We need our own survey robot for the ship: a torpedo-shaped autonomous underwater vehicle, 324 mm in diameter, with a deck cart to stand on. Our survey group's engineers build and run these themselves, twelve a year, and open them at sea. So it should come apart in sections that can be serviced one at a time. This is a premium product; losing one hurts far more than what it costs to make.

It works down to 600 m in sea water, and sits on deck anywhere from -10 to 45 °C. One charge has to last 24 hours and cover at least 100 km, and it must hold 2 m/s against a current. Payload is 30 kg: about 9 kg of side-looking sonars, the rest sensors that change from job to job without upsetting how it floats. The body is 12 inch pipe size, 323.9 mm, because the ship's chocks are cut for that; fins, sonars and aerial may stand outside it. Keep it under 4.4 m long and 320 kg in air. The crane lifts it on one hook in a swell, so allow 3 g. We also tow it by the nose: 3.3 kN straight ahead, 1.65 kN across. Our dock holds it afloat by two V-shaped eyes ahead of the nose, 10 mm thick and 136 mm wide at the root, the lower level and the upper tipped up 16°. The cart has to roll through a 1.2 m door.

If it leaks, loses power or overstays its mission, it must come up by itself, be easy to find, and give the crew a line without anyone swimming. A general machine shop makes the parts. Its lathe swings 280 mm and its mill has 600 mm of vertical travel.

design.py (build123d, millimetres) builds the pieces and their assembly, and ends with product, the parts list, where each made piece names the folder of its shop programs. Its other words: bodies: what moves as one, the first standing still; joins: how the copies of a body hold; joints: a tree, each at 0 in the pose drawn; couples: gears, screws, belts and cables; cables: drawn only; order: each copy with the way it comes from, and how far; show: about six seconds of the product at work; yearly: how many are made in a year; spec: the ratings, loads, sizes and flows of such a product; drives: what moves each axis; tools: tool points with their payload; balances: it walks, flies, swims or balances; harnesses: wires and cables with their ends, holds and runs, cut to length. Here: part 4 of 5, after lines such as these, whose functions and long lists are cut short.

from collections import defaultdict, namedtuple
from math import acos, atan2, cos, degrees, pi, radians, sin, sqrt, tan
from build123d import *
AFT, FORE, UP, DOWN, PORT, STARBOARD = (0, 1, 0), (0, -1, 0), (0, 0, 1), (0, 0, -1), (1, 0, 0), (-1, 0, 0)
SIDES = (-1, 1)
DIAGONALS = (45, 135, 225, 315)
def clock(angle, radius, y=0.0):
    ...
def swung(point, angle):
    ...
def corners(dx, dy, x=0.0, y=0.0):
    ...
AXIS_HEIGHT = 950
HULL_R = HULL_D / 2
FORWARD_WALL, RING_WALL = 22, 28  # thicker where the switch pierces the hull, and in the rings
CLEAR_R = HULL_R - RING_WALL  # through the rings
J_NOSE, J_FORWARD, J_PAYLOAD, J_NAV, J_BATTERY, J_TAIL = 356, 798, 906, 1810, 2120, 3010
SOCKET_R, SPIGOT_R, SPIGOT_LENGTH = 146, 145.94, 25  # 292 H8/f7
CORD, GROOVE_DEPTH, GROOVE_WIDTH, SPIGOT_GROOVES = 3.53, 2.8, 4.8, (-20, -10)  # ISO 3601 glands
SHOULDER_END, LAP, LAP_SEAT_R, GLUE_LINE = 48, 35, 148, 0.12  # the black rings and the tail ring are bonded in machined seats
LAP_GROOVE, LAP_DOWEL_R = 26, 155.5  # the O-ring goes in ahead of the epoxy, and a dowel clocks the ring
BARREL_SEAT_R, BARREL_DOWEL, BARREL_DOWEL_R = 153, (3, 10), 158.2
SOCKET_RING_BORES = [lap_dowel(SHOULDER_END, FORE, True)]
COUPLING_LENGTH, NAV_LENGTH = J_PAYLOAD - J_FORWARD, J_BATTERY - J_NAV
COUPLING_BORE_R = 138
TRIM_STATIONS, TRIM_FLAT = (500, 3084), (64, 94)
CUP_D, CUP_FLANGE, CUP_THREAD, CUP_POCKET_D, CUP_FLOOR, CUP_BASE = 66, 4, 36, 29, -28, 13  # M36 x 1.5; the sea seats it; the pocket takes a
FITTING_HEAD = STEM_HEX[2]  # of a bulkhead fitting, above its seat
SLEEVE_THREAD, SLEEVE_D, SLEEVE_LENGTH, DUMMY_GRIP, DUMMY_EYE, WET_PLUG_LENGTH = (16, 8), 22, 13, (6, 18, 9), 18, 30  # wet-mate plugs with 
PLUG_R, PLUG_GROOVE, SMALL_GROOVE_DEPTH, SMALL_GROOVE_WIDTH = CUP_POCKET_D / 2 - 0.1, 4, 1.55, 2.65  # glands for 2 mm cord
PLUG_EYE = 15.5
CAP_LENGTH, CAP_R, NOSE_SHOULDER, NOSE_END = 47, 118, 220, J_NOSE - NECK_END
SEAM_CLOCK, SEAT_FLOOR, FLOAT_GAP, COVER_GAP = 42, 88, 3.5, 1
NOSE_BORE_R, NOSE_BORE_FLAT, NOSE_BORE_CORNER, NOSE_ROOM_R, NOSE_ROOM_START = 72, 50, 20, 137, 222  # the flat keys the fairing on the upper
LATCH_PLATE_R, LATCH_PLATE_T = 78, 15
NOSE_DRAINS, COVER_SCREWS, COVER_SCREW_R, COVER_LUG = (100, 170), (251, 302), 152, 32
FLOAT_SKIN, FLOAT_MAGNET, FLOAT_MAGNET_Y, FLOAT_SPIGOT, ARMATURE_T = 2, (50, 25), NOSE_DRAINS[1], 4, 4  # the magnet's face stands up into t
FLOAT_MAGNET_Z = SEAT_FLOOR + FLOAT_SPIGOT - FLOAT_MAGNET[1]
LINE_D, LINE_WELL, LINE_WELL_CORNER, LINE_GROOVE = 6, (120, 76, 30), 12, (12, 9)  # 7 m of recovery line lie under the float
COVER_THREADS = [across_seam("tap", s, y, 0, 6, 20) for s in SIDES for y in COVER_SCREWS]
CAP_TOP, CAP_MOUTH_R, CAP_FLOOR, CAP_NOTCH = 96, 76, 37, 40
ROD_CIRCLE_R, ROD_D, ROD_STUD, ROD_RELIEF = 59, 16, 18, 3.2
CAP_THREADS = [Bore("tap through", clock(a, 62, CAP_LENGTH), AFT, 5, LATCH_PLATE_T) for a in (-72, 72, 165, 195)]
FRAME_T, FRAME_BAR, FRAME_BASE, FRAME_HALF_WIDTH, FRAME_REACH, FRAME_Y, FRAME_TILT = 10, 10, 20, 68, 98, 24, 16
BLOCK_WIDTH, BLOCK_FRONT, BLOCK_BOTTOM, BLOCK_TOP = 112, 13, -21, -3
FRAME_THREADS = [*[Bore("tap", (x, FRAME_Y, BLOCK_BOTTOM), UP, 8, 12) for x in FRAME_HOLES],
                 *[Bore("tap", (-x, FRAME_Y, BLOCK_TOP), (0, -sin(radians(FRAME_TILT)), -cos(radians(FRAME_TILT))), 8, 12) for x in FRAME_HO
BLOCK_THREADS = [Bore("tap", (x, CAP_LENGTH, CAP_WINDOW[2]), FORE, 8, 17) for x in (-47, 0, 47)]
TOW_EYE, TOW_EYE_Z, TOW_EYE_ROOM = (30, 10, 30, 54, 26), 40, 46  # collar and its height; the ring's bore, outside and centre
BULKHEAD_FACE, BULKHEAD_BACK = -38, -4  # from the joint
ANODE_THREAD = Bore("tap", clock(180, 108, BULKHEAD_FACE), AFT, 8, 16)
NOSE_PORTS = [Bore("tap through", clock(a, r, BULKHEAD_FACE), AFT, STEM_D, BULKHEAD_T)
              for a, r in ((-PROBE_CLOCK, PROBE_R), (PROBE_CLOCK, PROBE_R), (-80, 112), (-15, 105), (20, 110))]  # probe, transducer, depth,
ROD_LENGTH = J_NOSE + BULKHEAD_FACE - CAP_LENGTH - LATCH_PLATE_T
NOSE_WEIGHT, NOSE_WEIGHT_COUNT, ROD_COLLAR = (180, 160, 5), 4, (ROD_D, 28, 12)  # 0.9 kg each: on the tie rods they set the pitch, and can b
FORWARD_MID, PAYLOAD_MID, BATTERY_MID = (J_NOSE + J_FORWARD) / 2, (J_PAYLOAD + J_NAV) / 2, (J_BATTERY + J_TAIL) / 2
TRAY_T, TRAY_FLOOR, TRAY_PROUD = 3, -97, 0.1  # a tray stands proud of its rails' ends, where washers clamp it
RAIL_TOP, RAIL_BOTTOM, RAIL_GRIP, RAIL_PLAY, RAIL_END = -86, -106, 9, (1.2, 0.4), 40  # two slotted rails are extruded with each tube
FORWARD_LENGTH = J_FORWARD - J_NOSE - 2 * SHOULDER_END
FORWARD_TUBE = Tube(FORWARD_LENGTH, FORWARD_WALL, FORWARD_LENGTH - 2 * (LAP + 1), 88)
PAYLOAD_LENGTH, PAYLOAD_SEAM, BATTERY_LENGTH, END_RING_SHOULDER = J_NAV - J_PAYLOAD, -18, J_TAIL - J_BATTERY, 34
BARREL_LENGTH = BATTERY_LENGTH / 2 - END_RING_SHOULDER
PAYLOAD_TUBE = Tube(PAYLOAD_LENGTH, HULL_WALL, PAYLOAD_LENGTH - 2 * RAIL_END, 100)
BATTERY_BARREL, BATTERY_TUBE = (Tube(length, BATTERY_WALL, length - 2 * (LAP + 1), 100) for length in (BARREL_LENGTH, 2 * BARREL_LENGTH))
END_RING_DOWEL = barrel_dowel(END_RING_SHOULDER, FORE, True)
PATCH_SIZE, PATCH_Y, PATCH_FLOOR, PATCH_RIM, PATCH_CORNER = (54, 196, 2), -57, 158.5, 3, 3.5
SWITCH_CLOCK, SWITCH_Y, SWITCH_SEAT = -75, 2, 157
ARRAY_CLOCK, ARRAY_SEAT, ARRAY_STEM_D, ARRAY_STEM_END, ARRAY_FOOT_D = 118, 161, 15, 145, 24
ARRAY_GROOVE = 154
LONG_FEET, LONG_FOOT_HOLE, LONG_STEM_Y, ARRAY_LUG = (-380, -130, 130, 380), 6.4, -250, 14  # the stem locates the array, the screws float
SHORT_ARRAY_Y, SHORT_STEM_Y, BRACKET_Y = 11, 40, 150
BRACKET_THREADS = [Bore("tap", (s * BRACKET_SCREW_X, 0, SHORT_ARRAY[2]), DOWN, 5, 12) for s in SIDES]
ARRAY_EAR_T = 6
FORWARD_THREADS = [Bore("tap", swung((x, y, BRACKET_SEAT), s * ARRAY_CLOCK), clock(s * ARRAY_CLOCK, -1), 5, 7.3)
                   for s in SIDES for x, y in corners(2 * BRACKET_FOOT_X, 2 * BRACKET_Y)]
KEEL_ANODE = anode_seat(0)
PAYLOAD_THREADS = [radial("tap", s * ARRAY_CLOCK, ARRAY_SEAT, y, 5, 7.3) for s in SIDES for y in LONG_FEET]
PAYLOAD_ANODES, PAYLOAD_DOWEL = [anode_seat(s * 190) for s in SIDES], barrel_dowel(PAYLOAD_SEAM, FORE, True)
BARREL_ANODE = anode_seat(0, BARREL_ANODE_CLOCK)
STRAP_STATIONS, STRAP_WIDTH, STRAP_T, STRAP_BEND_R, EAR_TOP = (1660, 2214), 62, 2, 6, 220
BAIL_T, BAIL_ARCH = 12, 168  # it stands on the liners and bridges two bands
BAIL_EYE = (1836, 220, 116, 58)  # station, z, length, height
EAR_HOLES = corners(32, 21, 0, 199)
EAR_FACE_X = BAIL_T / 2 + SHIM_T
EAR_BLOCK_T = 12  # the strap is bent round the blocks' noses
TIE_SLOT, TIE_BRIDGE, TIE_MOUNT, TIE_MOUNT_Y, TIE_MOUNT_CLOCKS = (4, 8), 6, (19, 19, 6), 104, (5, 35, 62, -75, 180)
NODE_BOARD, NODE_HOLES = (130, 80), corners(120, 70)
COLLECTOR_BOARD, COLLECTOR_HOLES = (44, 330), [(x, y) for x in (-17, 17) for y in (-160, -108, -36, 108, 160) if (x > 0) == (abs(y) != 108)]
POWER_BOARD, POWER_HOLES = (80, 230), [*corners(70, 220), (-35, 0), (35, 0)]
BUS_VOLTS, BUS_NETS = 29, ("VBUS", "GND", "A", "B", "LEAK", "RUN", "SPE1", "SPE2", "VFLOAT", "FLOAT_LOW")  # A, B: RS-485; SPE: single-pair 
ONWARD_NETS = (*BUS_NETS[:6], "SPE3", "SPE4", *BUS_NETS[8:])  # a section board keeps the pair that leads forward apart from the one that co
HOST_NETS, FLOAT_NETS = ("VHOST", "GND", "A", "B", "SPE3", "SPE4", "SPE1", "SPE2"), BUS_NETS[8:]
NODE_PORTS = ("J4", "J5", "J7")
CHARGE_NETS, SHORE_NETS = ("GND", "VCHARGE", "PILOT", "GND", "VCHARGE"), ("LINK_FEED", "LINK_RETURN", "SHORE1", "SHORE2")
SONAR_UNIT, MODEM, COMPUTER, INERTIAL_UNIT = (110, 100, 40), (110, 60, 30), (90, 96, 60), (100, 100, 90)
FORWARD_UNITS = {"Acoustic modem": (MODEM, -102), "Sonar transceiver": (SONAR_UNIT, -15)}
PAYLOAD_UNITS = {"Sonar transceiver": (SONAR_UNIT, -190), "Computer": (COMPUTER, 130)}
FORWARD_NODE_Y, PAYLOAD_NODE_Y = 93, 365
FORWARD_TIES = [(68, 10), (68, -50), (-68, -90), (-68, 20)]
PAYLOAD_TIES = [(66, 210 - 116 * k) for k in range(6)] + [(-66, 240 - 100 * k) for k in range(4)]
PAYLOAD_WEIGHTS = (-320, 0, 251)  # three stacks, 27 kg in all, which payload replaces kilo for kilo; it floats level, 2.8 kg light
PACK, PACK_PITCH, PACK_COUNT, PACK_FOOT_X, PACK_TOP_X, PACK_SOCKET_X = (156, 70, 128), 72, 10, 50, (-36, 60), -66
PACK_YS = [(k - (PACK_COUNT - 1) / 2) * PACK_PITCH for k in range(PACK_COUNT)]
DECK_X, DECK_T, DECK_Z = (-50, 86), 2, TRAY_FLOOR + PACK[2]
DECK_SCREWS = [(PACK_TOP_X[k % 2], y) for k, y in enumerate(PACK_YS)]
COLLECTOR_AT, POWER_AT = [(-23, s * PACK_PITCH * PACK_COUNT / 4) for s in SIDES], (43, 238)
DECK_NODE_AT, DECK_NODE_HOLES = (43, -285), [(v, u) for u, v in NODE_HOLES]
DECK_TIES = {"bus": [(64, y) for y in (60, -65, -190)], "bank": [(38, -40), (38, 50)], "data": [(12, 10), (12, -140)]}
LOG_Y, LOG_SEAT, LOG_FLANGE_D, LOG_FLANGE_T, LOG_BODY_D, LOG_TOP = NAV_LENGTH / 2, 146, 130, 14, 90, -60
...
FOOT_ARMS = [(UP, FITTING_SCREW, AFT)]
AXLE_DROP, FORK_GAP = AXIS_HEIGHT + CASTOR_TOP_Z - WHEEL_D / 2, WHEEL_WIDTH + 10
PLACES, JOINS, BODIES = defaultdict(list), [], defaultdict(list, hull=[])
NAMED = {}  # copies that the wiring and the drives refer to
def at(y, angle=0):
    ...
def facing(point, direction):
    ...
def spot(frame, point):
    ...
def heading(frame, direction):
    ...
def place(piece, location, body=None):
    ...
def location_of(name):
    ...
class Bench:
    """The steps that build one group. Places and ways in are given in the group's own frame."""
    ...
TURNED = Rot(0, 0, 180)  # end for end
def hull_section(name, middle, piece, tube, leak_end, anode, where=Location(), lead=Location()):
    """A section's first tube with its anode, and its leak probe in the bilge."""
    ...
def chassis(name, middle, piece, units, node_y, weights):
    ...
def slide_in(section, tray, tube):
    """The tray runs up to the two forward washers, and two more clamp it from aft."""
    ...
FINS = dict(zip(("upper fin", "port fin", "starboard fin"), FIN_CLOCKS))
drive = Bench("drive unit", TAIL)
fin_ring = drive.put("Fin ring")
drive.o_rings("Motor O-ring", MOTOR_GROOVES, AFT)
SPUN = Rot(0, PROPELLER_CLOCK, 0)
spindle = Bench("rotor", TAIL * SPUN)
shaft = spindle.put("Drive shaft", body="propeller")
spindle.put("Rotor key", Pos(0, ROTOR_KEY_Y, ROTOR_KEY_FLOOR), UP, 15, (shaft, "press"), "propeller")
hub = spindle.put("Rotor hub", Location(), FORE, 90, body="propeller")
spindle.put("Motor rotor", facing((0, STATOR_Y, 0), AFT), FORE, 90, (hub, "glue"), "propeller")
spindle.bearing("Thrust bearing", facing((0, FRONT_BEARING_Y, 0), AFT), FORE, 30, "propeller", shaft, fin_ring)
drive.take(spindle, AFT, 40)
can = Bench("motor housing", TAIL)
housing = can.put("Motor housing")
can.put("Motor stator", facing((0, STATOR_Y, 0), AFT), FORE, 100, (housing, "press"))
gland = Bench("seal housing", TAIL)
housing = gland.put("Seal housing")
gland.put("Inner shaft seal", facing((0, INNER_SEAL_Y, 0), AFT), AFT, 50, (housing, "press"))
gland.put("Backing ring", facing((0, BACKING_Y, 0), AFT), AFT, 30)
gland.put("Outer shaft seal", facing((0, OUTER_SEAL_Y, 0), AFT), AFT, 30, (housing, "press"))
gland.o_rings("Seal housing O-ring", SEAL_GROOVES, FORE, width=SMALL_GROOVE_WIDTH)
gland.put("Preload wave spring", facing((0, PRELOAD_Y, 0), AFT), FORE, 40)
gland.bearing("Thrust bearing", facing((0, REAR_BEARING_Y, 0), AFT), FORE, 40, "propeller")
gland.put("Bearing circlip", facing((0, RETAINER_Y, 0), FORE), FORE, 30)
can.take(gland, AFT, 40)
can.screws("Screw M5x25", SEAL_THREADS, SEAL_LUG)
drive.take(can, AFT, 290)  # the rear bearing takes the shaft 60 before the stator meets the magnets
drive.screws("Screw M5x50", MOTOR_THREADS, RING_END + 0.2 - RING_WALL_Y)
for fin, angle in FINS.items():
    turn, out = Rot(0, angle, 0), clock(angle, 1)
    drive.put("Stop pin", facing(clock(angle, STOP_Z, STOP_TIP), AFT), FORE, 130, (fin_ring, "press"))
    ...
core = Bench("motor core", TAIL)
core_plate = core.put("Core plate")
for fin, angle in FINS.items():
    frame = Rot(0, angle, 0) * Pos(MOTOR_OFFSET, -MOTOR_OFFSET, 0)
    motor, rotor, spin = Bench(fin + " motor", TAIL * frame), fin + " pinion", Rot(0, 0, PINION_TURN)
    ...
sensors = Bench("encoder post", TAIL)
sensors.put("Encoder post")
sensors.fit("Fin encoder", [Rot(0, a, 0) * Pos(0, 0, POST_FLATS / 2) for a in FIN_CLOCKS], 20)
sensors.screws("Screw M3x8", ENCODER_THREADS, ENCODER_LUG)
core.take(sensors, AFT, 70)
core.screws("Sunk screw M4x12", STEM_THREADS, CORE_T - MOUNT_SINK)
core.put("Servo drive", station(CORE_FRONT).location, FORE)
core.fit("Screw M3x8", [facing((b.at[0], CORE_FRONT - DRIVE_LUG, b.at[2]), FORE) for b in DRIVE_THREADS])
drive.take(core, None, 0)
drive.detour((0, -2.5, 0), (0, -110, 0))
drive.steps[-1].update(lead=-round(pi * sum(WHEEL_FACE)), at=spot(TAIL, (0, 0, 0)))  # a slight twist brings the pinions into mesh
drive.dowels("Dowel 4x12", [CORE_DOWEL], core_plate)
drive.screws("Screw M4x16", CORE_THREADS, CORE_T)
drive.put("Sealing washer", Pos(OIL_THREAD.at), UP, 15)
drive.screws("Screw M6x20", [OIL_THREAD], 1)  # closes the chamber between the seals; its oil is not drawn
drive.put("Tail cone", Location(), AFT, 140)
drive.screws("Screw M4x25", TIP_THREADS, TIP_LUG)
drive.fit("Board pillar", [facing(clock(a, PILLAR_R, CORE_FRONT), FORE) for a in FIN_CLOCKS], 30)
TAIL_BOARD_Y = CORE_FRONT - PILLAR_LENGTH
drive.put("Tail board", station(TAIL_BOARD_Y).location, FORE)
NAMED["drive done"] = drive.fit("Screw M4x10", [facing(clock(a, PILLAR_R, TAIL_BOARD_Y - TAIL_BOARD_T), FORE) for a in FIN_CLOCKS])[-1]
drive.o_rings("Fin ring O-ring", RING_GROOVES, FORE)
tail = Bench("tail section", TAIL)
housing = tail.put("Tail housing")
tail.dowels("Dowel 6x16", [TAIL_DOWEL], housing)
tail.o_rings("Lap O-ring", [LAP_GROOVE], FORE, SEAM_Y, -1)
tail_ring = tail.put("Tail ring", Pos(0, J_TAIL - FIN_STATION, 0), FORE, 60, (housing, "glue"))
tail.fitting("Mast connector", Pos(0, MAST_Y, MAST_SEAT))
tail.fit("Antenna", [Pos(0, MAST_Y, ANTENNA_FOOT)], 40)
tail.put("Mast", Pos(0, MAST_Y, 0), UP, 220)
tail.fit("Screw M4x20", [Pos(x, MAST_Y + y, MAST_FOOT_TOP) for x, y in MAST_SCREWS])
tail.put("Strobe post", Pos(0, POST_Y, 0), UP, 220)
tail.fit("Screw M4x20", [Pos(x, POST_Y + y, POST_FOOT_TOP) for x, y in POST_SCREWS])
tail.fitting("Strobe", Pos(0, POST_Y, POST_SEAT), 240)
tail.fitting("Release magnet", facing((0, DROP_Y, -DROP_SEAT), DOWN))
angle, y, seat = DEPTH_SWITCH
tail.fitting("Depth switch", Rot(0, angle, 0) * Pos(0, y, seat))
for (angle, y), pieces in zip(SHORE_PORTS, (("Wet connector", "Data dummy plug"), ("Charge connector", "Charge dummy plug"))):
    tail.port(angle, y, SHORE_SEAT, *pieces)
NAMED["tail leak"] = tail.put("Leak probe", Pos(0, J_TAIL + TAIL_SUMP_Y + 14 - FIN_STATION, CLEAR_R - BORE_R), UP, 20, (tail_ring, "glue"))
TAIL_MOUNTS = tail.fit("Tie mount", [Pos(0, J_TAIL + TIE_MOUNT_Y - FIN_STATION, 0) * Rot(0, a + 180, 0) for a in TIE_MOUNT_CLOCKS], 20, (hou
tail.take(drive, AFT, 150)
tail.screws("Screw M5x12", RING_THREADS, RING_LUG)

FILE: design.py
for seat in (*TAIL_ANODES, RING_ANODE):
    tail.anode(seat)
backup = Bench("backup battery", at(J_TAIL - SPIGOT_LENGTH, BACKUP_CLOCK) * station(0).location)
backup.put("Backup bracket")
backup.put("Backup battery", Pos(0, BACKUP_Z, 0) * Rot(180, 0, 0), DOWN)
backup.fit("Screw M4x10", [Pos(u, v, TRAY_T) for u, v in unit_feet(BACKUP, BACKUP_Z)])
tail.take(backup, FORE, 60)
tail.screws("Screw M4x10", BACKUP_THREADS, TRAY_T, Pos(0, J_TAIL - FIN_STATION, 0))
tail.o_rings("Joint O-ring", SPIGOT_GROOVES, FORE, J_TAIL - FIN_STATION)
NAMED["tail done"] = tail.steps[-1]["put"][0]

# ---------------------------------------------------------------- battery section
BARRELS = [Pos(0, s * BARREL_LENGTH / 2, 0) for s in SIDES]
battery = hull_section("battery", BATTERY_MID, "Battery hull", BATTERY_TUBE, -1, BARREL_ANODE, BARRELS[0], TURNED)
joiner = Bench("frame ring", battery.frame)
ring = joiner.put("Frame ring", join=("Battery hull-1", "glue"))
for side in SIDES:
    joiner.o_rings("Barrel O-ring", [LAP_GROOVE], (0, side, 0), 0, side)
battery.take(joiner, AFT, 60)
battery.put("Dowel 3x10", facing((0, -BARREL_DOWEL[1] / 2, BARREL_DOWEL_R), AFT), AFT, 50, ("Battery hull-1", "glue"))
battery.put("Battery hull", BARRELS[1], AFT, 60, (ring, "glue"))
battery.anode(BARREL_ANODE, BARRELS[1])
for n, (side, turn) in enumerate(((-1, Location()), (1, TURNED)), 1):
    end = Bench(f"battery ring {n}", battery.frame * Pos(0, side * BATTERY_LENGTH / 2, 0) * turn)
    ring = end.put("Battery end ring", join=(f"Battery hull-{n}", "glue"))
    end.dowels("Dowel 3x10", [END_RING_DOWEL], ring)
    end.o_rings("Barrel O-ring", [LAP_GROOVE], AFT, END_RING_SHOULDER)
    battery.take(end, (0, side, 0), 60)
tray = Bench("battery assembly", battery.frame)
tray.put("Battery tray")
for y in PACK_YS:
    tray.put("Battery pack", Pos(0, y, TRAY_FLOOR), UP, 150)
    tray.screws("Screw M5x12", PACK_FEET, TRAY_T, Pos(0, y, TRAY_FLOOR))
lid = Bench("battery deck", battery.frame)
deck = lid.put("Battery deck", Pos(0, 0, DECK_Z))
DECK_BOARDS = [*[("Collector board", COLLECTOR_HOLES, centre) for centre in COLLECTOR_AT], ("Power board", POWER_HOLES, POWER_AT)]
for holes, centre in (*[board[1:] for board in DECK_BOARDS], (DECK_NODE_HOLES, DECK_NODE_AT)):
    lid.standoffs(deck, holes, *centre, DECK_Z)
DECK_MOUNTS = {use: lid.fit("Deck tie mount", [Pos(x, y, DECK_Z + DECK_T + CLEAR_R) for x, y in ties], 20, (deck, "glue")) for use, ties in DECK_TIES.items()}
tray.take(lid, UP, 40)
tray.fit("Screw M4x10", [Pos(x, y, DECK_Z + DECK_T) for x, y in DECK_SCREWS])
for piece, holes, centre in DECK_BOARDS:
    tray.board(piece, holes, *centre, DECK_Z)
NAMED["battery board"] = tray.board("Section board", DECK_NODE_HOLES, *DECK_NODE_AT, DECK_Z, -90)
NAMED["battery done"] = tray.steps[-1]["put"][0]
slide_in(battery, tray, BATTERY_TUBE)

# ---------------------------------------------------------------- navigation section
navigation = Bench("navigation", at(J_NAV + LOG_Y))
housing = navigation.put("Navigation housing", Pos(0, -LOG_Y, 0))
NAMED["navigation leak"] = navigation.put("Leak probe", Pos(0, LOG_Y - 18, CLEAR_R - COUPLING_BORE_R), AFT, 80, (housing, "glue"))
log = Bench("doppler log", navigation.frame)
log.put("Doppler log")
log.put("Log O-ring", Pos(0, 0, -LOG_SEAT - 1.15), UP, 110)
navigation.take(log, DOWN, 130)
navigation.screws("Screw M5x16", LOG_THREADS, LOG_LUG, Pos(0, -LOG_Y, 0))
navigation.anode(NAV_ANODE, Pos(0, -LOG_Y, 0))
shelf = Bench("navigation chassis", navigation.frame)
seat = shelf.put("Navigation block")
shelf.dowels("Dowel 6x16", NAV_BLOCK_DOWELS, seat)
plate = shelf.put("Navigation plate", Pos(0, 0, NAV_Z), UP)
shelf.screws("Sunk screw M4x12", NAV_BLOCK_THREADS, NAV_PLATE[2])
shelf.standoffs(plate, NODE_HOLES, 0, NAV_NODE_Y, NAV_Z)
shelf.unit("Inertial unit", INERTIAL_UNIT, NAV_INERTIAL_Y, NAV_Z + NAV_PLATE[2], NAV_PLATE[2])
NAMED["navigation board"] = shelf.board("Section board", NODE_HOLES, 0, NAV_NODE_Y, NAV_Z)
navigation.take(shelf, FORE, 350)
navigation.screws("Screw M6x50", LOG_MOUNT_THREADS, NAV_BLOCK[1])
navigation.o_rings("Joint O-ring", SPIGOT_GROOVES, FORE, -LOG_Y)
navigation.o_rings("Joint O-ring", SPIGOT_GROOVES, AFT, LOG_Y, -1)
NAMED["navigation done"] = navigation.steps[-1]["put"][0]


# ---------------------------------------------------------------- payload and forward sections
def sonar_array(section, piece, side, stem_y):
    unit = Bench(f"{piece.lower()} {len(PLACES[piece]) + 1}", section.frame * Rot(0, side * ARRAY_CLOCK, 0))
    unit.put(piece)
    unit.put("Array O-ring", Pos(0, stem_y, ARRAY_GROOVE + SMALL_GROOVE_WIDTH / 2), DOWN, 20)
    section.take(unit, clock(side * ARRAY_CLOCK, 1), 50)


payload = hull_section("payload", PAYLOAD_MID, "Aft payload hull", PAYLOAD_TUBE, 1, PAYLOAD_ANODES[1])
barrel = Bench("fore payload barrel", payload.frame)
hull = barrel.put("Payload hull", join=("Aft payload hull-1", "glue"))
barrel.dowels("Dowel 3x10", [PAYLOAD_DOWEL], hull)
barrel.o_rings("Barrel O-ring", [LAP_GROOVE], AFT, PAYLOAD_SEAM)
payload.take(barrel, FORE, 60)
payload.anode(PAYLOAD_ANODES[0])
for section, y, way in ((payload, STRAP_STATIONS[0] - PAYLOAD_MID, AFT), (battery, STRAP_STATIONS[1] - BATTERY_MID, FORE)):
    liner = section.put("Strap liner", Pos(0, y, 0) * Rot(0, 180, 0), way, 200, (section.steps[0]["put"][0], "glue"))
    section.put("Bail strap", Pos(0, y, 0), way, 200, (liner, "clamp"))  # goes on sprung open
for side in SIDES:
    sonar_array(payload, "Side-scan array", side, LONG_STEM_Y)
payload.screws("Screw M5x20", PAYLOAD_THREADS, ARRAY_LUG)
slide_in(payload, chassis("payload", PAYLOAD_MID, "Payload tray", PAYLOAD_UNITS, PAYLOAD_NODE_Y, PAYLOAD_WEIGHTS), PAYLOAD_TUBE)
coupling = Bench("coupling ring", at(J_FORWARD))
coupling.put("Coupling ring")
coupling.o_rings("Joint O-ring", SPIGOT_GROOVES, FORE)
coupling.o_rings("Joint O-ring", SPIGOT_GROOVES, AFT, COUPLING_LENGTH, -1)

forward = hull_section("forward", FORWARD_MID, "Forward hull", FORWARD_TUBE, -1, KEEL_ANODE)
for side, turn in ((-1, Location()), (1, TURNED)):
    end = Bench(f"forward ring {'aft' if side > 0 else 'fore'}", forward.frame * Pos(0, side * (FORWARD_LENGTH / 2 + SHOULDER_END), 0) * turn)
    ring = end.put("Black socket ring", join=("Forward hull-1", "glue"))
    end.dowels("Dowel 6x16", SOCKET_RING_BORES, ring)
    end.o_rings("Lap O-ring", [LAP_GROOVE], AFT, SHOULDER_END)
    forward.take(end, (0, side, 0), 60)
for side, y in corners(2, 2 * BRACKET_Y):
    forward.fit("Array bracket", [Rot(0, side * ARRAY_CLOCK, 0) * Pos(0, y, 0)], 30)
forward.screws("Screw M5x20", FORWARD_THREADS, ARRAY_LUG)
for side in SIDES:
    sonar_array(forward, "Imaging array", side, SHORT_STEM_Y)
    for y in (-BRACKET_Y, BRACKET_Y):
        forward.screws("Screw M5x16", BRACKET_THREADS, ARRAY_EAR_T, Rot(0, side * ARRAY_CLOCK, 0) * Pos(0, y, 0))
forward.port(SWITCH_CLOCK, SWITCH_Y, SWITCH_SEAT, "Magnetic switch", "Pull plug")
slide_in(forward, chassis("forward", FORWARD_MID, "Forward tray", FORWARD_UNITS, FORWARD_NODE_Y, ()), FORWARD_TUBE)
closure = Bench("front bulkhead", at(J_NOSE))
closure.put("Front bulkhead")
for piece, b in zip(("Conductivity probe", "Acoustic transducer", "Pressure sensor", "Vacuum port", "Float connector"), NOSE_PORTS):
    closure.fitting(piece, facing(b.at, FORE))
closure.fit("Anode", [facing(ANODE_THREAD.at, FORE)], 30)
closure.screws("Screw M8x25", [ANODE_THREAD], 12)
closure.o_rings("Joint O-ring", SPIGOT_GROOVES, AFT, 0, -1)
forward.take(closure, FORE, 60)
forward.band(J_NOSE - FORWARD_MID, "Front bulkhead-1", "Black socket ring-1")
NAMED["forward done"] = forward.steps[-1]["put"][0]

# ---------------------------------------------------------------- the vehicle, from the tail forward
vehicle = Bench("vehicle", at(0))
vehicle.take(tail, None, 0)
for section, *joint in ((battery, J_TAIL, "Tail ring-1", "Battery end ring-2"), (navigation, J_BATTERY, "Battery end ring-1", "Navigation housing-1"),
                        (payload, J_NAV, "Navigation housing-1", "Aft payload hull-1"), (coupling, J_PAYLOAD, "Payload hull-1", "Coupling ring-1"),
                        (forward, J_FORWARD, "Coupling ring-1", "Black socket ring-2")):
    vehicle.take(section, FORE, 80)
    vehicle.band(*joint)
vehicle.put("Top plate", Pos(0, FORWARD_MID + PATCH_Y, PATCH_FLOOR), UP, 20, ("Forward hull-1", "glue"))
vehicle.put("Lifting bail", Pos(0, BAIL_EYE[0], 0), UP, 80)
for y in STRAP_STATIONS:
    for turn, way in ((Location(), PORT), (TURNED, STARBOARD)):
        vehicle.put("Ear shim", Pos(0, y, 0) * turn * Pos(BAIL_T / 2, 0, 0), UP)
        vehicle.put("Ear block", Pos(0, y, 0) * turn * Pos(EAR_FACE_X + STRAP_T, 0, 0), way, 30)
EAR_X = EAR_FACE_X + STRAP_T + EAR_BLOCK_T
EAR_BOLTS = [(s + y, z) for s in STRAP_STATIONS for y, z in EAR_HOLES]
vehicle.fit("Screw M8x60", [facing((-EAR_X, y, z), STARBOARD) for y, z in EAR_BOLTS])
vehicle.fit("Lock nut M8", [facing((EAR_X, y, z), PORT) for y, z in EAR_BOLTS], 20)
for y in TRIM_STATIONS:
    vehicle.trim_stack(y)
for angle in DIAGONALS:
    vehicle.put("Tie rod", Pos(clock(angle, ROD_CIRCLE_R, CAP_LENGTH + LATCH_PLATE_T)), FORE, 40)
for k in range(NOSE_WEIGHT_COUNT):
    vehicle.put("Nose weight", station(J_NOSE + BULKHEAD_FACE - k * NOSE_WEIGHT[2]).location, FORE, ROD_LENGTH + 10)
for angle in DIAGONALS[::2]:
    seat = Rot(0, angle - 90, 0) * station(J_NOSE + BULKHEAD_FACE - NOSE_WEIGHT_COUNT * NOSE_WEIGHT[2]).location * Pos(ROD_CIRCLE_R, 0, 0)
    vehicle.fit("Rod collar", [seat], ROD_LENGTH)
    vehicle.screws("Set screw M6x6", [COLLAR_THREAD], 0, seat)
vehicle.put("Tow tube", Pos(0, CAP_LENGTH + LATCH_PLATE_T, 0), FORE, ROD_LENGTH + 10, ("Front bulkhead-1", "clamp"))

nose = Bench("nose", at(0))
nose.put("Nose fairing")
MAGNET_SEAT = Pos(0, FLOAT_MAGNET_Y, FLOAT_MAGNET_Z)
catch = nose.put("Float magnet", MAGNET_SEAT, UP)
nose.on_washers("Wide washer M6", "Screw M6x25", [facing((0, FLOAT_MAGNET_Y, NOSE_BORE_FLAT), DOWN)])
vehicle.take(nose, FORE, 300)
NAMED["nose open"] = vehicle.put("Wet plug", Pos(0, J_NOSE, 0) * facing(NOSE_PORTS[-1].at, FORE) * Pos(0, 0, FITTING_HEAD))
vehicle.detour((0, -12, 0), (0, 0, 100))
vehicle.put("Nose cover", Location(), UP)
vehicle.screws("Screw M6x50", COVER_THREADS, COVER_LUG)
latch = Bench("latch", at(0))
latch.put("Latch block")
latch.put("Lower latch frame", Pos(0, FRAME_Y, BLOCK_BOTTOM - FRAME_T), DOWN)
UPPER_FRAME = Pos(0, FRAME_Y, BLOCK_TOP) * Rot(-FRAME_TILT, 0, 0) * Pos(0, 0, FRAME_T) * Rot(0, 180, 0)
latch.put("Upper latch frame", UPPER_FRAME, UP)
latch.screws("Screw M8x20", FRAME_THREADS, FRAME_T)
cap = Bench("nose cap", at(0))
cap.put("Latch plate")
cap.put("Nose cap", Location(), FORE)
cap.screws("Screw M5x16", CAP_THREADS, CAP_LENGTH - CAP_FLOOR)
cap.put("Tow eye", station(CAP_LENGTH).location * Pos(0, TOW_EYE_Z, 0), FORE)
cap.fit("Screw M12x25", [facing((0, CAP_LENGTH + LATCH_PLATE_T, TOW_EYE_Z), AFT)])
cap.take(latch, FORE, 70)
cap.screws("Screw M8x30", BLOCK_THREADS, LATCH_PLATE_T)
vehicle.take(cap, FORE, 60)
vehicle.fit("Screw M8x25", [facing(clock(a, ROD_CIRCLE_R, CAP_LENGTH), FORE) for a in DIAGONALS])
buoy = Bench("float", at(0))
skin = buoy.put("Nose float")
foam = buoy.put("Float foam", join=(skin, "glue"))
buoy.steps[-1]["in_place"] = "poured"
armature = buoy.put("Float armature", MAGNET_SEAT * Pos(0, 0, FLOAT_MAGNET[1]), DOWN, 20, (foam, "glue"))
JOINS.append([armature, catch, "magnet"])
vehicle.take(buoy, UP, 80)
STERN = Pos(0, FIN_STATION, 0)
vehicle.put("Drop weight", STERN * Pos(0, DROP_Y, DROP_POCKET - DROP_SEAT - DROP_MAGNET[1]), DOWN, 30, ("Release magnet-1", "magnet"))
for fin, angle in FINS.items():
    vehicle.fit("Fin", [STERN * Rot(0, angle, 0)], 90, body=fin)
    vehicle.fit("Screw M4x8", [STERN * Rot(0, angle, 0) * facing((FIN_LUG, 0, FIN_SCREW_Z), PORT)], 20, body=fin)
vehicle.fit("Thrust washer", [STERN * facing((0, HUB_FRONT, 0), AFT)], 70, body="propeller")
vehicle.fit("Propeller key", [STERN * SPUN * Pos(0, PROPELLER_KEY_Y, PROPELLER_KEY_FLOOR)], 40, ("Drive shaft-1", "press"), "propeller")
vehicle.put("Propeller", STERN * SPUN, AFT, 80, body="propeller")
vehicle.put("Spinner nut", STERN * SPUN, AFT, 40, body="propeller")
vehicle.fit("Set screw M4x5", [STERN * SPUN * Pos(0, SPINNER_LOCK_Y, SPINNER_BORES[0].d / 2 + 5)], 25, body="propeller")

# ---------------------------------------------------------------- the cart, built as two side frames and six cross pipes
deck_cart = Bench("cart", at(0))
CART_MIDDLE = sum(CART_ENDS) / 2
CROSS_PIPES = [*[(y, z) for y in CART_ENDS for z in (TOP_RAIL_Z, LOW_RAIL_Z)], *[(y, TOP_RAIL_Z) for y in CART_INNER_BARS]]
set_screws = []


def pipe_fitting(bench, piece, arms, location, way, travel):
    set_screws.extend(location * facing(b.at, -Vector(b.along)) * Pos(0, 0, PIPE_D / 2 + 10 - FITTING_D / 2 - 3) for b in fitting_threads(arms))
    return bench.put(piece, location, way, travel)


for side in SIDES:
    x = side * CART_HALF_WIDTH
    frame = Bench(f"cart side {'port' if side > 0 else 'starboard'}", at(0))
    frame.put("Cart rail", facing((x, CART_MIDDLE, TOP_RAIL_Z), AFT))
    for y, way in zip(CART_INNER_BARS, (FORE, AFT)):
        pipe_fitting(frame, "Tee fitting", TEE_ARMS, Pos(x, y, TOP_RAIL_Z) * Rot(0, 0, 90 + 90 * side), way, 700)
    for end, y, swivel in zip(SIDES, CART_ENDS, CASTOR_SWIVELS):
        leg, corner = Bench(f"cart post {len(PLACES['Cart post']) + 1}", at(0)), Rot(0, 0, degrees(atan2(-end, -side)) - 45)
        leg.put("Cart post", Pos(x, y, CASTOR_TOP_Z + FOOT_T + LEG_LENGTH / 2))
        pipe_fitting(leg, "Side outlet fitting", OUTLET_ARMS, Pos(x, y, LOW_RAIL_Z) * corner, DOWN, 220)
        pipe_fitting(leg, "Corner fitting", CORNER_ARMS, Pos(x, y, TOP_RAIL_Z) * corner, UP, 60)
        foot = Pos(x, y, CASTOR_TOP_Z) * Rot(0, 0, swivel)
        pipe_fitting(leg, "Base flange", FOOT_ARMS, foot, DOWN, 80)
        wheel = leg.frame * foot * facing((0, CASTOR_TRAIL, -AXLE_DROP), PORT)
        leg.step([place("Castor fork", leg.frame * foot), place("Castor rim", wheel), place("Castor tyre", wheel)], DOWN, 30)
        leg.fit("Screw M8x25", [foot * Pos(u, v, FOOT_T) for u, v in CASTOR_HOLES])
        for u, v in CASTOR_HOLES:
            leg.put("Lock nut M8", foot * facing((u, v, -CASTOR_PLATE[2]), DOWN))
            leg.detour((0, 0, -12), heading(foot, (u, 0, 0)))
        frame.take(leg, (0, end, 0), 60)
        if end < 0:
            frame.put("Cart rail", facing((x, CART_MIDDLE, LOW_RAIL_Z), AFT), AFT)
    deck_cart.take(frame, PORT if side > 0 else None, 60)
    if side < 0:
        deck_cart.fit("Cart cross pipe", [facing((0, y, z), PORT) for y, z in CROSS_PIPES], 60)
deck_cart.fit("Set screw M8x10", set_screws)
for y in CRADLE_STATIONS:
    cradle = deck_cart.put("Cradle", Pos(0, y, 0), UP)
    JOINS.append(["Payload hull-1" if y < J_NAV else f"Battery hull-{1 + (y > BATTERY_MID)}", cradle, "rests"])  # and two lashings hold it down
    for side in SIDES:
        deck_cart.put("U-bolt", Pos(side * U_BOLT_X, y, TOP_RAIL_Z), DOWN, 90)
    deck_cart.on_washers("Washer M8", "Lock nut M8", [Pos(b.at) * Pos(0, y, CRADLE_FOOT) for b in CRADLE_BORES], 20)
deck_cart.take(vehicle, UP, 400)

# ---------------------------------------------------------------- cords


def cord(d, finish, frame, points):
    return {"d": d, "finish": finish, "through": [["hull", spot(frame, p), heading(frame, Vector(way).normalized())] for p, way in points]}


def lashing(over, tied, ratchet):
    rail = lambda s: [((s * (CART_HALF_WIDTH + dx), tied, TOP_RAIL_Z + dz), (wx, 0, s * wz)) for dx, dz, wx, wz in ((25, 12, 0.3, -1), (0, -26, -1, 0), (-26, 0, 0, 1))]
    arc = [(clock(a, HULL_R + 4.5, over), clock(a + 90, 1)) for a in range(-LASHING_WRAP, LASHING_WRAP + 1, 20)]
    starboard, port = rail(-1)[0][0], rail(1)[0][0]
    rise, descent = (Vector(arc[0][0]) - starboard).normalized(), Vector(port) - arc[-1][0]
    frame = Plane(Vector(arc[0][0]) - rise * ratchet, x_dir=rise, z_dir=rise.cross(Vector(AFT))).location
    deck_cart.steps.append({"put": [place("Lashing ratchet", at(0) * frame)], "from": heading(frame, UP), "travel": 40})
    through = [(spot(frame, (s * 45, 0, 0)), heading(frame, PORT)) for s in SIDES]
    fall = ((-CART_HALF_WIDTH - 27, tied + 13, LOW_RAIL_Z), UP)
    hitch = [(Vector(-CART_HALF_WIDTH, tied, TOP_RAIL_Z) + clock(a, (PIPE_D + LASHING_D + 1) / 2, (300 - a) / 30), clock(a + 90, 1)) for a in (-90, 0, 90, 180)]  # a turn round the rail
    return cord(LASHING_D, "black fabric", at(0), [fall, *hitch, (starboard, rise + UP), *through, (arc[0][0], rise), *arc[1:-1], (arc[-1][0], descent), (port, descent), *rail(1)[1:]])


def laid(d, finish, frame, points):
    """A cord that runs smoothly through its points."""
    ends = [points[0], *points, points[-1]]
    return cord(d, finish, frame, [(p, Vector(after) - before) for before, p, after in zip(ends, points, ends[2:])])


LANYARD, EYE_R = (2.5, "#ff4a14 fabric"), SWITCH_SEAT + CUP_FLOOR + FITTING_HEAD + PLUG_EYE
SWITCH_LANYARD = [clock(SWITCH_CLOCK, EYE_R), (-159, 0, 30), (-170, 0, 0), (-177, -16, -16), (-187, -44, -34), (-195, -53, -46), (-197, -69, -48), (-192, -72, -35), (-180, -20, -14)]
DUMMY_LANYARD = [(0, 0, DUMMY_EYE), (9, 0, DUMMY_EYE + 4), (10, 8, 34), (0, 20, 40), (-10, 8, 34), (-9, 0, DUMMY_EYE + 4), (-1, 0, DUMMY_EYE)]
# The recovery line is potted in the float, lies in the well (one turn is drawn) and is made fast to the tow eye; its tail lies on the upper frame.
LINE_Z = SEAT_FLOOR - LINE_GROOVE[1] / 2
RECOVERY_LINE = [(-10, 100, SEAT_FLOOR), (-16, 100, 72), (-44, 100, 64), (-30, 124, 63), (30, 124, 63), (46, 100, 64), (24, 84, 72), (2, 76, LINE_Z), (0, 58, LINE_Z), (0, 42, LINE_Z),
                 (0, 28, 79), (4, 6, 70), (8, -12, 54), (13, 0, 44), (0, 11, 42), (-12, 0, 42), (-2, -14, 46), (16, -16, 50), (16, -6, 60), (2, -14, 60), (6, -26, 42), (16, -50, 36)]
CORDS = [*[lashing(*stations) for stations in LASHINGS], laid(*LANYARD, at(FORWARD_MID + SWITCH_Y), SWITCH_LANYARD), laid(LINE_D, "#6f7590 fabric", at(0), RECOVERY_LINE),
         *[laid(*LANYARD, location_of(f"{use} dummy plug-1"), DUMMY_LANYARD) for use in ("Data", "Charge")]]

# ================================================================ wiring
# Rails: VBAT 29 V from ten packs in parallel, 7 A fuse each, 23 A at most. VDRIVE 29 V 17 A through F1 (20 A) and K2 of the power board.
#   VBUS 29 V through K1, 2.5 A aft and 2.5 A forward, each behind its own 7 A fuse. +5V 1 A on each section board and the tail board.
#   VSAFE feeds guard, strobe and antenna from the bus or, when that fails, from the 21 V backup battery (J8 of the tail board).
#   VRELEASE and VFLOAT, 12 V 0.35 A for the two magnets, each come from VSAFE by a fuse and a converter of their own.
#   VCHARGE 15 A through K3 and a 20 A fuse; K3 is fed by the charger's PILOT, so the shore contacts are dead without it.
#   PILOT also pulls K1, so that the packs are watched on charge. The shore Ethernet pair lies behind a relay that its own lead feeds.
# Propeller motor and its Hall sensors: servo drive, by "Motor phases" and "Hall sensors"; the drive by "Drive power" and "Drive control".
# Fin motors: their own drivers, from J11 to J13 of the tail board. Fin encoders: J21 to J23. Strobe: J3. Release magnet (holds without current): J4.
#   Antenna: J2, through the mast's wet connector.
#   Float magnet (holds without current): the guard, over two cores of the bus and J6 of the forward board.
# Stop: the magnet plug opens the reed switch (J9 of the forward board, line RUN), which drops K1, K2 and the fins' supply.
#   A wet leak probe (J8 of each section board, J5 of the tail board) pulls LEAK low. That stops a charge, but leaves the drives on for the way up;
#   the tail board's guard drops the weight on LEAK, on loss of the bus, or when the mission's time runs out. It reads RUN, so a stop disarms it,
#   and the depth switch (J9) holds the magnet's driver off above 3 m, whatever the guard does.
# Instruments and pack monitors: J4, J5 and J7 of their section's board, each a fused RS-485 line of its own, by the harness of its name;
#   the computer and the imaging sonar take power and Ethernet from J3.
# Ethernet is two links, each from point to point: computer to imaging sonar forward, and computer to shore connector aft.
CUT_LENGTHS = {
    "Fin motor": [115], "Fin encoder": [100, 100], "Motor phases": [140, 130], "Hall sensors": [145, 140], "Drive control": [65], "Drive power": [360, 675],
    "Bus, tail to battery": [260, 420], "Shore charge": [145, 535], "Backup battery": [110, 320], "Shore Ethernet": [335], "Antenna": [345], "Strobe": [295],
    "Release magnet": [285], "Depth switch": [285], "Leak probe, tail": [50, 380], "Pack": [50], "Pack monitor": [70], "Bank 1": [150, 95, 120], "Bank monitor 1": [50], "Bank 2": [95],
    "Bank monitor 2": [100, 155, 120], "Bus, power to battery": [320, 130, 130, 175], "Bus, battery to navigation": [475], "Leak probe, battery": [175, 185],
    "Inertial unit": [200], "Doppler log": [100], "Bus, navigation to payload": [150, 95, 470], "Leak probe, navigation": [140], "Side-scan array, starboard": [145],
    "Side-scan array, port": [145], "Imaging array, starboard": [145], "Imaging array, port": [145], "Leak probe, payload": [95], "Computer": [235],
    "Side-scan sonar": [115, 105, 105, 105, 155], "Sonar data": [320], "Bus, payload to forward": [160, 120, 120, 120, 120, 120, 575],
    "Leak probe, forward": [95, 115, 110], "Imaging sonar": [150], "Acoustic modem": [110, 65, 100], "Modem transducer": [155], "Conductivity probe": [155, 115, 60],
    "Pressure sensor": [185, 75, 125], "Magnetic switch": [205], "Float release": [165, 125, 270], "Float magnet": [130],
}
HARNESSES = []
COLOURS = ("red", "black", "white", "blue", "yellow", "grey", "green", "orange", "violet", "brown")


def inboard(x, y, z):
    return [round(x, 2), round(y, 2), round(z + AXIS_HEIGHT, 2)]


def plug(board, ref):
    return {"board": board, "ref": ref, "keyed": f"label {ref} on a shrink marker"}


def housed_inside(end):
    """The crimped contacts pass the fitting's hole, and are then pushed into their housing."""
    return {**end, "fitted_in_place": True}


def socket_on(copy, table, key, lid_z):
    (kind, x, y), frame = table[key], location_of(copy)
    return {"on": copy, "by": kind, "at": spot(frame, (x, y, lid_z + SOCKETS[kind][2] + 1)), "out": heading(frame, UP), "row": heading(frame, PORT)}


def lead(copy, point, out=DOWN):
    frame = location_of(copy)
    return {"on": copy, "by": "lead", "at": spot(frame, point), "out": heading(frame, out)}


def tie(copy, x, y, z):
    return {"tie": copy, "at": inboard(x, y, z), "along": list(AFT)}


def mount_tie(copy, d):
    return {"tie": copy, "at": spot(location_of(copy), (0, 0, TIE_MOUNT[2] + d / 2 - CLEAR_R)), "along": list(AFT)}


def wires(nets, size, amps, colours=COLOURS, a="a", b="b"):
    """Pin to pin; the first two, or three phases, carry the current."""
    return [[net, f"{a}.{k + 1}", f"{b}.{k + 1}", f"{size} {colours[k]} silicone", amps if k < 2 or amps > 5 else 0.05] for k, net in enumerate(nets)]


def pair(net, size, amps):
    return {"wires": wires(("GND", net), size, amps, ("black", "red"))}


def twisted(nets, amps, size="AWG24"):
    return {"wires": wires(nets, size, amps), "cover": "twisted"}


def port_nets(ref):
    n = NODE_PORTS.index(ref) + 1
    return (f"VPORT{n}", "GND", f"A{n}", f"B{n}")


def bus_cable(amps, start=ONWARD_NETS, end=BUS_NETS, without=()):
    cores = [[a if a == b else f"{a}>{b}", str(k + 1), str(k + 1), COLOURS[k] + (" 0.75 mm2" if k < 2 else ""), amps if k < 2 else 0.35 if a in FLOAT_NETS else 0.05]
             for k, (a, b) in enumerate(zip(start, end)) if a not in without]
    return {"cables": [{"kind": f"{len(start)}x0.25 flexible cable in twisted pairs", "d": 7, "from": "a", "to": "b", "cores": cores}]}


def service_loop(start, end, radius, *clocks):
    """Slack that lies round the inside of the hull between two stations, so that a joint parts 250 with the lead plugged in."""
    return [clock(a, radius, start + (end - start) * k / (len(clocks) - 1)) for k, a in enumerate(clocks)]


def taped(copy, point, along=AFT):
    return {"by": "tape", "on": copy, "at": inboard(*point), "along": list(along)}


def later(end, after):
    return {**end, "after": NAMED[after]}


SCREENED = {"cables": [{"kind": "3x0.14 screened cable", "d": 3.8, "from": "a", "to": "b",
                        "cores": [["SIGNAL+", "1", "1", "red", 0.3], ["SIGNAL-", "2", "2", "black", 0.3], ["SCREEN", "3", "3", "green", 0]]}]}


def harness(name, after, a, way, b, conductors):
    """From end a to end b along points (x, station, z) and holds."""
    lengths, holds = iter(CUT_LENGTHS.get(name) or CUT_LENGTHS[name.rpartition(" ")[0]]), {}
    via = ["a", next(lengths)]
    for item in way:
        if isinstance(item, dict):
            holds[key := f"t{len(holds) + 1}"] = item
            via += [key, next(lengths)]
        else:
            via.append(inboard(*item))
    run = {"via": [*via, "b"], **{k: v for k, v in conductors.items() if k == "cover"}}
    HARNESSES.append({"name": name, "after": NAMED[after], "ends": {"a": a, "b": b}, "holds": holds, "runs": [run], **{k: v for k, v in conductors.items() if k != "cover"}})


def leak_lead(section, after, way, end):
    harness(f"Leak probe, {section}", after, lead(NAMED[section + " leak"], (0, LEAK_PROBE[1] / 2, 4.5 - CLEAR_R), AFT), way, end, twisted(("PROBE_FEED", "PROBE"), 0.01, "AWG26"))


# ---------------------------------------------------------------- drive unit
TAIL_PCB, POWER_PCB = "Tail board-1", "Power board-1"
servo = lambda key: socket_on("Servo drive-1", DRIVE_SOCKETS, key, SERVO_DRIVE[2])
in_tail = lambda angle, radius, y: clock(angle, radius, FIN_STATION + y)


def in_window(angle, turn, d):
    """A bead of silicone on the rim of a window in the core plate; turn is counted from its outer side."""
    towards = angle + CORE_WINDOW[0]
    rim = Vector(in_tail(towards, CORE_WINDOW[1], CORE_FRONT + CORE_T / 2)) + clock(towards + turn, (CORE_WINDOW[2] - d) / 2 - 0.2)
    return {"by": "glue", "on": "Core plate-1", "at": inboard(*rim), "along": list(AFT)}


for n, angle in enumerate(FIN_CLOCKS, 1):
    outward = Vector(1, -1, 0).normalized()
    harness(f"Fin motor {n}", "drive done", lead(f"Fin gearmotor-{n}", outward * GEARMOTOR_D / 2 + (0, 0, GEARMOTOR_LEAD_Z), outward),
            [in_tail(angle + CORE_LEAD_HOLE[0], CORE_LEAD_HOLE[1], CORE_FRONT)], plug(TAIL_PCB, f"J{10 + n}"), twisted((f"VFIN{n}", "GND", f"PWM{n}", f"DIR{n}"), 0.7))
    harness(f"Fin encoder {n}", "drive done", lead(f"Fin encoder-{n}", (ENCODER[0] / 2, 0, 5), PORT),
            [swung((48, FIN_STATION - 3, 33), angle), in_tail(angle + CORE_WINDOW[0], CORE_WINDOW[1] + 5, -25), in_window(angle, 0, 2.3)],
            plug(TAIL_PCB, f"J{20 + n}"), twisted(("+5V", "GND", f"ANGLE{n}"), 0.02, "AWG26"))
for name, key, side, conductors in (("Motor phases", "motor", 1, {"wires": wires("UVW", "AWG16", 14, ("yellow", "blue", "green"))}),
                                    ("Hall sensors", "hall", -1, twisted(("HALL_5V", "HALL_GND", "HALL1", "HALL2", "HALL3"), 0.02, "AWG26"))):
    start = {"on": "Motor stator-1", "by": "lead", "at": inboard(*in_tail(LEAD_CLOCK + 5 * side, LEAD_R, STATOR_Y - WINDING)), "out": list(FORE)}
    harness(name, "drive done", start, [in_tail(LEAD_CLOCK + 5 * side, LEAD_R, RING_WALL_Y), in_window(FIN_CLOCKS[1], 180 - 45 * side, 4.5 + 1.5 * side), in_tail(180 + 14 * side, 40, -125)],
            servo(key), conductors)
harness("Drive control", "drive done", plug(TAIL_PCB, "J7"), [], servo("bus"), twisted(("VLOGIC", "GND", "A2", "B2"), 0.1))

# ---------------------------------------------------------------- tail section
power_mount, bus_mount, charge_mount, backup_mount, leak_mount = TAIL_MOUNTS
# The drive's power lead is plugged in on the bench, and drawn through the housing as the drive unit goes in.
harness("Drive power", "drive done", servo("power"), [(0, FIN_STATION + TAIL_BOARD_Y - 20, 0), later(mount_tie(power_mount, 8), "tail done"), *service_loop(3030, 2950, 85, -20, -90, -160, 130, 40)],
        plug(POWER_PCB, "J4"), pair("VDRIVE", "AWG12", 17))
harness("Bus, tail to battery", "tail done", plug(TAIL_PCB, "J1"), [mount_tie(bus_mount, 7), (50, 3030, 60), (10, 3020, -20), (20, 2975, -30), (55, 2950, 60)], plug(POWER_PCB, "J5"),
        bus_cable(2.5, BUS_NETS, ("VAFT", *BUS_NETS[1:])))

harness("Shore charge", "tail done", lead("Charge connector-1", (0, 0, -CUP_STEM)), [mount_tie(charge_mount, 7), (112, 3030, 20), (85, 3015, -70), (85, 2960, -70), (112, 2945, 20), (90, 2905, 90)],
        housed_inside(plug(POWER_PCB, "J3")),
        {"cover": "ties", "wires": [[net, f"a.{k}", f"b.{k}", *{"GND": ("AWG16 black silicone", 7.5), "VCHARGE": ("AWG16 red silicone", 7.5), "PILOT": ("AWG20 white silicone", 0.1)}[net]]
                                    for k, net in enumerate(CHARGE_NETS, 1)]})
harness("Backup battery", "tail done", socket_on("Backup battery-1", BACKUP_SOCKETS, "power", BACKUP[2]), [mount_tie(backup_mount, 4), (-40, 3240, -40)], plug(TAIL_PCB, "J8"), pair("VCELL", "AWG20", 0.6))
# These leads are long enough to be plugged with the tail board outside the housing.
harness("Shore Ethernet", "tail done", lead("Wet connector-1", (0, 0, -CUP_STEM)), [(50, 3215, 10), (70, 3260, -40), (70, 3310, 10)], housed_inside(plug(TAIL_PCB, "J6")), twisted(SHORE_NETS, 0.05))
harness("Antenna", "tail done", lead("Mast connector-1", (0, 0, -TAIL_STEM)), [(-30, 3200, 70), (-80, 3250, 20), (-40, 3305, 60)], housed_inside(plug(TAIL_PCB, "J2")),
        twisted(("VANTENNA", "GND", "A1", "B1"), 0.4))
harness("Strobe", "tail done", lead("Strobe-1", (0, 0, -TAIL_STEM)), [(-20, 3270, 70), (-55, 3280, -10), (-20, 3315, 25)], plug(TAIL_PCB, "J3"), twisted(("VSTROBE", "STROBE_LOW"), 0.05))
harness("Release magnet", "tail done", lead("Release magnet-1", (0, 0, -TAIL_STEM)), [(10, 3215, -85), (35, 3195, -50), (40, 3270, -65)], housed_inside(plug(TAIL_PCB, "J4")),
        twisted(("VRELEASE", "RELEASE_LOW"), 0.35))
harness("Depth switch", "tail done", lead("Depth switch-1", (0, 0, -TAIL_STEM)), [(80, 3195, -25), (20, 3240, -30), (-40, 3290, -35)], housed_inside(plug(TAIL_PCB, "J9")),
        twisted(("SURFACED", "GND"), 0.01))
leak_lead("tail", "tail done", [mount_tie(leak_mount, 2.2), (-30, 3170, -100), (-100, 3220, -20), (-70, 3290, -70)], plug(TAIL_PCB, "J5"))

# ---------------------------------------------------------------- battery section
node = NAMED["battery board"]
on_deck = lambda use, d: [mount_tie(mount, d) for mount in DECK_MOUNTS[use]]
for k in range(PACK_COUNT):
    bank, inlet = divmod(k, PACK_COUNT // 2)
    pack, collector = lambda key: socket_on(f"Battery pack-{k + 1}", PACK_SOCKETS, key, PACK[2]), f"Collector board-{bank + 1}"
    harness(f"Pack {k + 1}", "battery done", pack("power"), [], plug(collector, f"J{inlet + 1}"), pair(f"VPACK{inlet + 1}", "AWG18", 2.3))
    harness(f"Pack monitor {k + 1}", "battery done", pack("data"), [], plug(collector, f"J{inlet + 11}"), twisted("AB", 0.05, "AWG26"))
for bank, power_way, data_way, ref in ((1, on_deck("bank", 9.2), [], "J7"), (2, [], on_deck("data", 2.2), "J4")):
    collector = f"Collector board-{bank}"
    harness(f"Bank {bank}", "battery done", plug(collector, "J6"), power_way, plug(POWER_PCB, f"J{bank}"), pair("VBAT", "AWG12", 11.5))
    harness(f"Bank monitor {bank}", "battery done", plug(collector, "J7"), data_way, plug(node, ref),
            {"wires": [[f"{net[0]}>{net}", f"a.{k}", f"b.{k + 1}", f"AWG26 {COLOURS[k]} silicone", 0.05] for k, net in enumerate(port_nets(ref)) if k > 1], "cover": "twisted"})
harness("Bus, power to battery", "battery done", plug(POWER_PCB, "J6"), [(72, 2840, 96), (66, 2730, 84), *on_deck("bus", 7)], plug(node, "J1"), bus_cable(2.5, ("VFORE", *BUS_NETS[1:])))
harness("Bus, battery to navigation", "battery done", plug(node, "J2"), service_loop(2190, 2150, 85, -20, -90, -160, 130), plug(NAMED["navigation board"], "J1"), bus_cable(2.5))
leak_lead("battery", "battery closed", [(0, J_BATTERY + 54, -115), (0, J_BATTERY + 62, -75), taped("Battery pack-1", (0, BATTERY_MID + PACK_YS[0] - PACK[1] / 2 - 1.2, 0), UP)], plug(node, "J8"))

# ---------------------------------------------------------------- navigation section
node = NAMED["navigation board"]
harness("Inertial unit", "navigation done", plug(node, "J4"), [], socket_on("Inertial unit-1", INERTIAL_SOCKETS, "bus", INERTIAL_UNIT[2]), twisted(port_nets("J4"), 0.5))
harness("Doppler log", "navigation done", plug(node, "J7"), [], socket_on("Doppler log-1", LOG_SOCKETS, "bus", LOG_TOP), twisted(port_nets("J7"), 0.2))
harness("Bus, navigation to payload", "navigation done", plug(node, "J2"),
        [*[tie("Navigation plate-1", x, J_NAV + LOG_Y + y, NAV_Z + NAV_PLATE[2] + 3.5) for x, y in NAV_TIES[::-1]], *service_loop(1795, 1760, 80, 80, 10, -60), (0, 1755, 0)],
        plug(NAMED["payload board"], "J1"), bus_cable(1.8))
leak_lead("navigation", "navigation done", [(0, 2128, -60)], plug(node, "J8"))

# ---------------------------------------------------------------- payload and forward sections
on_tray = lambda tray, middle, ties, d: [tie(tray, x, middle + y, TRAY_FLOOR + d / 2) for x, y in ties]
sonar = lambda section, key: socket_on(NAMED[section + " Sonar transceiver"], SONAR_SOCKETS, key, SONAR_UNIT[2])
computer = lambda key: socket_on("Computer-1", COMPUTER_SOCKETS, key, COMPUTER[2])
modem = lambda key: socket_on("Acoustic modem-1", MODEM_SOCKETS, key, MODEM[2])
for section, array, stem_y in (("payload", "Side-scan array", LONG_STEM_Y), ("forward", "Imaging array", SHORT_STEM_Y)):
    for n, side in enumerate(("starboard", "port"), 1):
        harness(f"{array}, {side}", section + " closed", lead(f"{array}-{n}", (0, stem_y, ARRAY_STEM_END)), [], {**sonar(section, side), "keyed": "by its side's colour"}, SCREENED)
node = NAMED["payload board"]
leak_lead("payload", "payload closed", [(0, J_NAV - 30, -100)], plug(node, "J8"))
harness("Computer", "payload chassis", plug(node, "J3"), [], computer("bus"), bus_cable(0.5, HOST_NETS, HOST_NETS))
harness("Side-scan sonar", "payload chassis", plug(node, "J4"), on_tray("Payload tray-1", PAYLOAD_MID, PAYLOAD_TIES[6:], 3.3), sonar("payload", "bus"), twisted(port_nets("J4"), 0.5))
harness("Sonar data", "payload chassis", computer("data"), [], sonar("payload", "data"), {"cables": [{"kind": "Cat6 patch cable", "d": 5.5, "from": "a", "to": "b", "amps": 0.1}]})
harness("Bus, payload to forward", "payload chassis", plug(node, "J2"), [*on_tray("Payload tray-1", PAYLOAD_MID, PAYLOAD_TIES[:6], 7), *service_loop(900, 760, 80, 110, 30, -50), (0, 720, 0)],
        plug(NAMED["forward board"], "J1"), bus_cable(1.2))
node, bore = NAMED["forward board"], HULL_R - FORWARD_WALL
leak_lead("forward", "forward leak", [*[taped("Forward hull-1", (0, FORWARD_MID + y, 1.2 - bore)) for y in (-10, 100)], (0, FORWARD_MID + 146, -100)], later(plug(node, "J8"), "forward closed"))
harness("Imaging sonar", "forward chassis", plug(node, "J3"), [], sonar("forward", "bus"), bus_cable(0.5, HOST_NETS, HOST_NETS, HOST_NETS[2:6]))
harness("Acoustic modem", "forward chassis", plug(node, "J7"), on_tray("Forward tray-1", FORWARD_MID, FORWARD_TIES[:2], 3.3), modem("bus"), twisted(port_nets("J7"), 0.3))
harness("Modem transducer", "forward done", lead("Acoustic transducer-1", (0, 0, -NOSE_STEM)), [], housed_inside(modem("transducer")), SCREENED)
on_rail = [taped("Forward hull-1", (-FORWARD_TUBE.edge - 4, FORWARD_MID + y, RAIL_TOP + 1.7)) for y in (-90, -20)]
for sensor, ref, way in (("Conductivity probe", "J4", [(-76, 425, -66), *on_tray("Forward tray-1", FORWARD_MID, FORWARD_TIES[2:], 3.3)]), ("Pressure sensor", "J5", on_rail)):
    harness(sensor, "forward done", lead(sensor + "-1", (0, 0, -NOSE_STEM)), way, housed_inside(plug(node, ref)), twisted(port_nets(ref), 0.05))
harness("Magnetic switch", "forward done", lead("Magnetic switch-1", (0, 0, -CUP_STEM)), [], housed_inside(plug(node, "J9")), twisted(("RUN", "GND"), 0.1))
harness("Float release", "forward done", lead("Float connector-1", (0, 0, -NOSE_STEM)), [taped("Forward hull-1", clock(15, bore - 1.5, FORWARD_MID + y)) for y in (-70, 50)],
        housed_inside(plug(node, "J6")), twisted(FLOAT_NETS, 0.35))

# ---------------------------------------------------------------- nose
harness("Float magnet", "nose open", lead("Float magnet-1", (0, FLOAT_MAGNET[0] / 2, LINE_Z - FLOAT_MAGNET_Z), AFT), [(0, NOSE_ROOM_START + 4, LINE_Z)],
        {**lead("Wet plug-1", (0, 0, WET_PLUG_LENGTH), UP), "on": "Float connector-1", "drawn": "Wet plug-1", "by": "mould"},
        {"cables": [{"kind": "2x0.25 flexible polyurethane cable", "d": 4, "from": "a", "to": "b", "cores": [[net, str(k + 1), str(k + 1), COLOURS[k], 0.35] for k, net in enumerate(FLOAT_NETS)]}]})


# ================================================================ the assembly
if __name__ == "__main__":
    def copies(piece, shape):
        return [location * shape for location in PLACES[piece]]

    latch_frame, dummy_plug = make_latch_frame(), make_dummy_plug()
    assembly = Compound(children=[
        *copies("Nose fairing", make_nose_fairing()),  # Nose fairing
        *copies("Nose cover", make_nose_cover()),  # Nose cover
        *copies("Nose float", make_nose_float()),  # Nose float
        *copies("Nose cap", make_nose_cap()),  # Nose cap
        *copies("Latch plate", make_latch_plate()),  # Latch plate
        *copies("Latch block", make_latch_block()),  # Latch block
        *copies("Lower latch frame", latch_frame),  # Lower latch frame
        *copies("Upper latch frame", latch_frame),  # Upper latch frame
        *copies("Tie rod", make_tie_rod()),  # Tie rod
        *copies("Tow tube", make_tow_tube()),  # Tow tube
        *copies("Nose weight", make_nose_weight()),  # Nose weight
        *copies("Front bulkhead", make_front_bulkhead()),  # Front bulkhead
        *copies("Black socket ring", make_socket_ring()),  # Black socket ring
        *copies("Coupling ring", make_coupling_ring()),  # Coupling ring
        *copies("Navigation housing", make_navigation_housing()),  # Navigation housing
        *copies("Forward hull", make_forward_hull()),  # Forward hull
        *copies("Payload hull", make_payload_hull()),  # Payload hull
        *copies("Aft payload hull", make_aft_payload_hull()),  # Aft payload hull
        *copies("Battery hull", make_battery_hull()),  # Battery hull
        *copies("Battery end ring", make_battery_end_ring()),  # Battery end ring
        *copies("Frame ring", make_frame_ring()),  # Frame ring
        *copies("Trim plate", make_trim_plate()),  # Trim plate
        *copies("Half band", make_half_band()),  # Half band
        *copies("Top plate", make_top_plate()),  # Top plate
        *copies("Port cup", make_port_cup()),  # Port cup
        *copies("Shore cup", make_shore_cup()),  # Shore cup
        *copies("Pull plug", make_pull_plug()),  # Pull plug
        *copies("Array bracket", make_array_bracket()),  # Array bracket
        *copies("Lifting bail", make_lifting_bail()),  # Lifting bail
        *copies("Ear block", make_ear_block()),  # Ear block
        *copies("Ear shim", make_ear_shim()),  # Ear shim
        *copies("Bail strap", make_bail_strap()),  # Bail strap
        *copies("Strap liner", make_strap_liner()),  # Strap liner
        *copies("Forward tray", make_forward_tray()),  # Forward tray
        *copies("Payload tray", make_payload_tray()),  # Payload tray
        *copies("Battery tray", make_battery_tray()),  # Battery tray
        *copies("Battery deck", make_battery_deck()),  # Battery deck
        *copies("Navigation plate", make_navigation_plate()),  # Navigation plate
        *copies("Navigation block", make_navigation_block()),  # Navigation block
        *copies("Section board", make_section_board()),  # Section board
        *copies("Collector board", make_collector_board()),  # Collector board
        *copies("Power board", make_power_board()),  # Power board
        *copies("Tail board", make_tail_board()),  # Tail board
        *copies("Tail ring", make_tail_ring()),  # Tail ring
        *copies("Backup bracket", make_backup_bracket()),  # Backup bracket
        *copies("Tail housing", make_tail_housing()),  # Tail housing
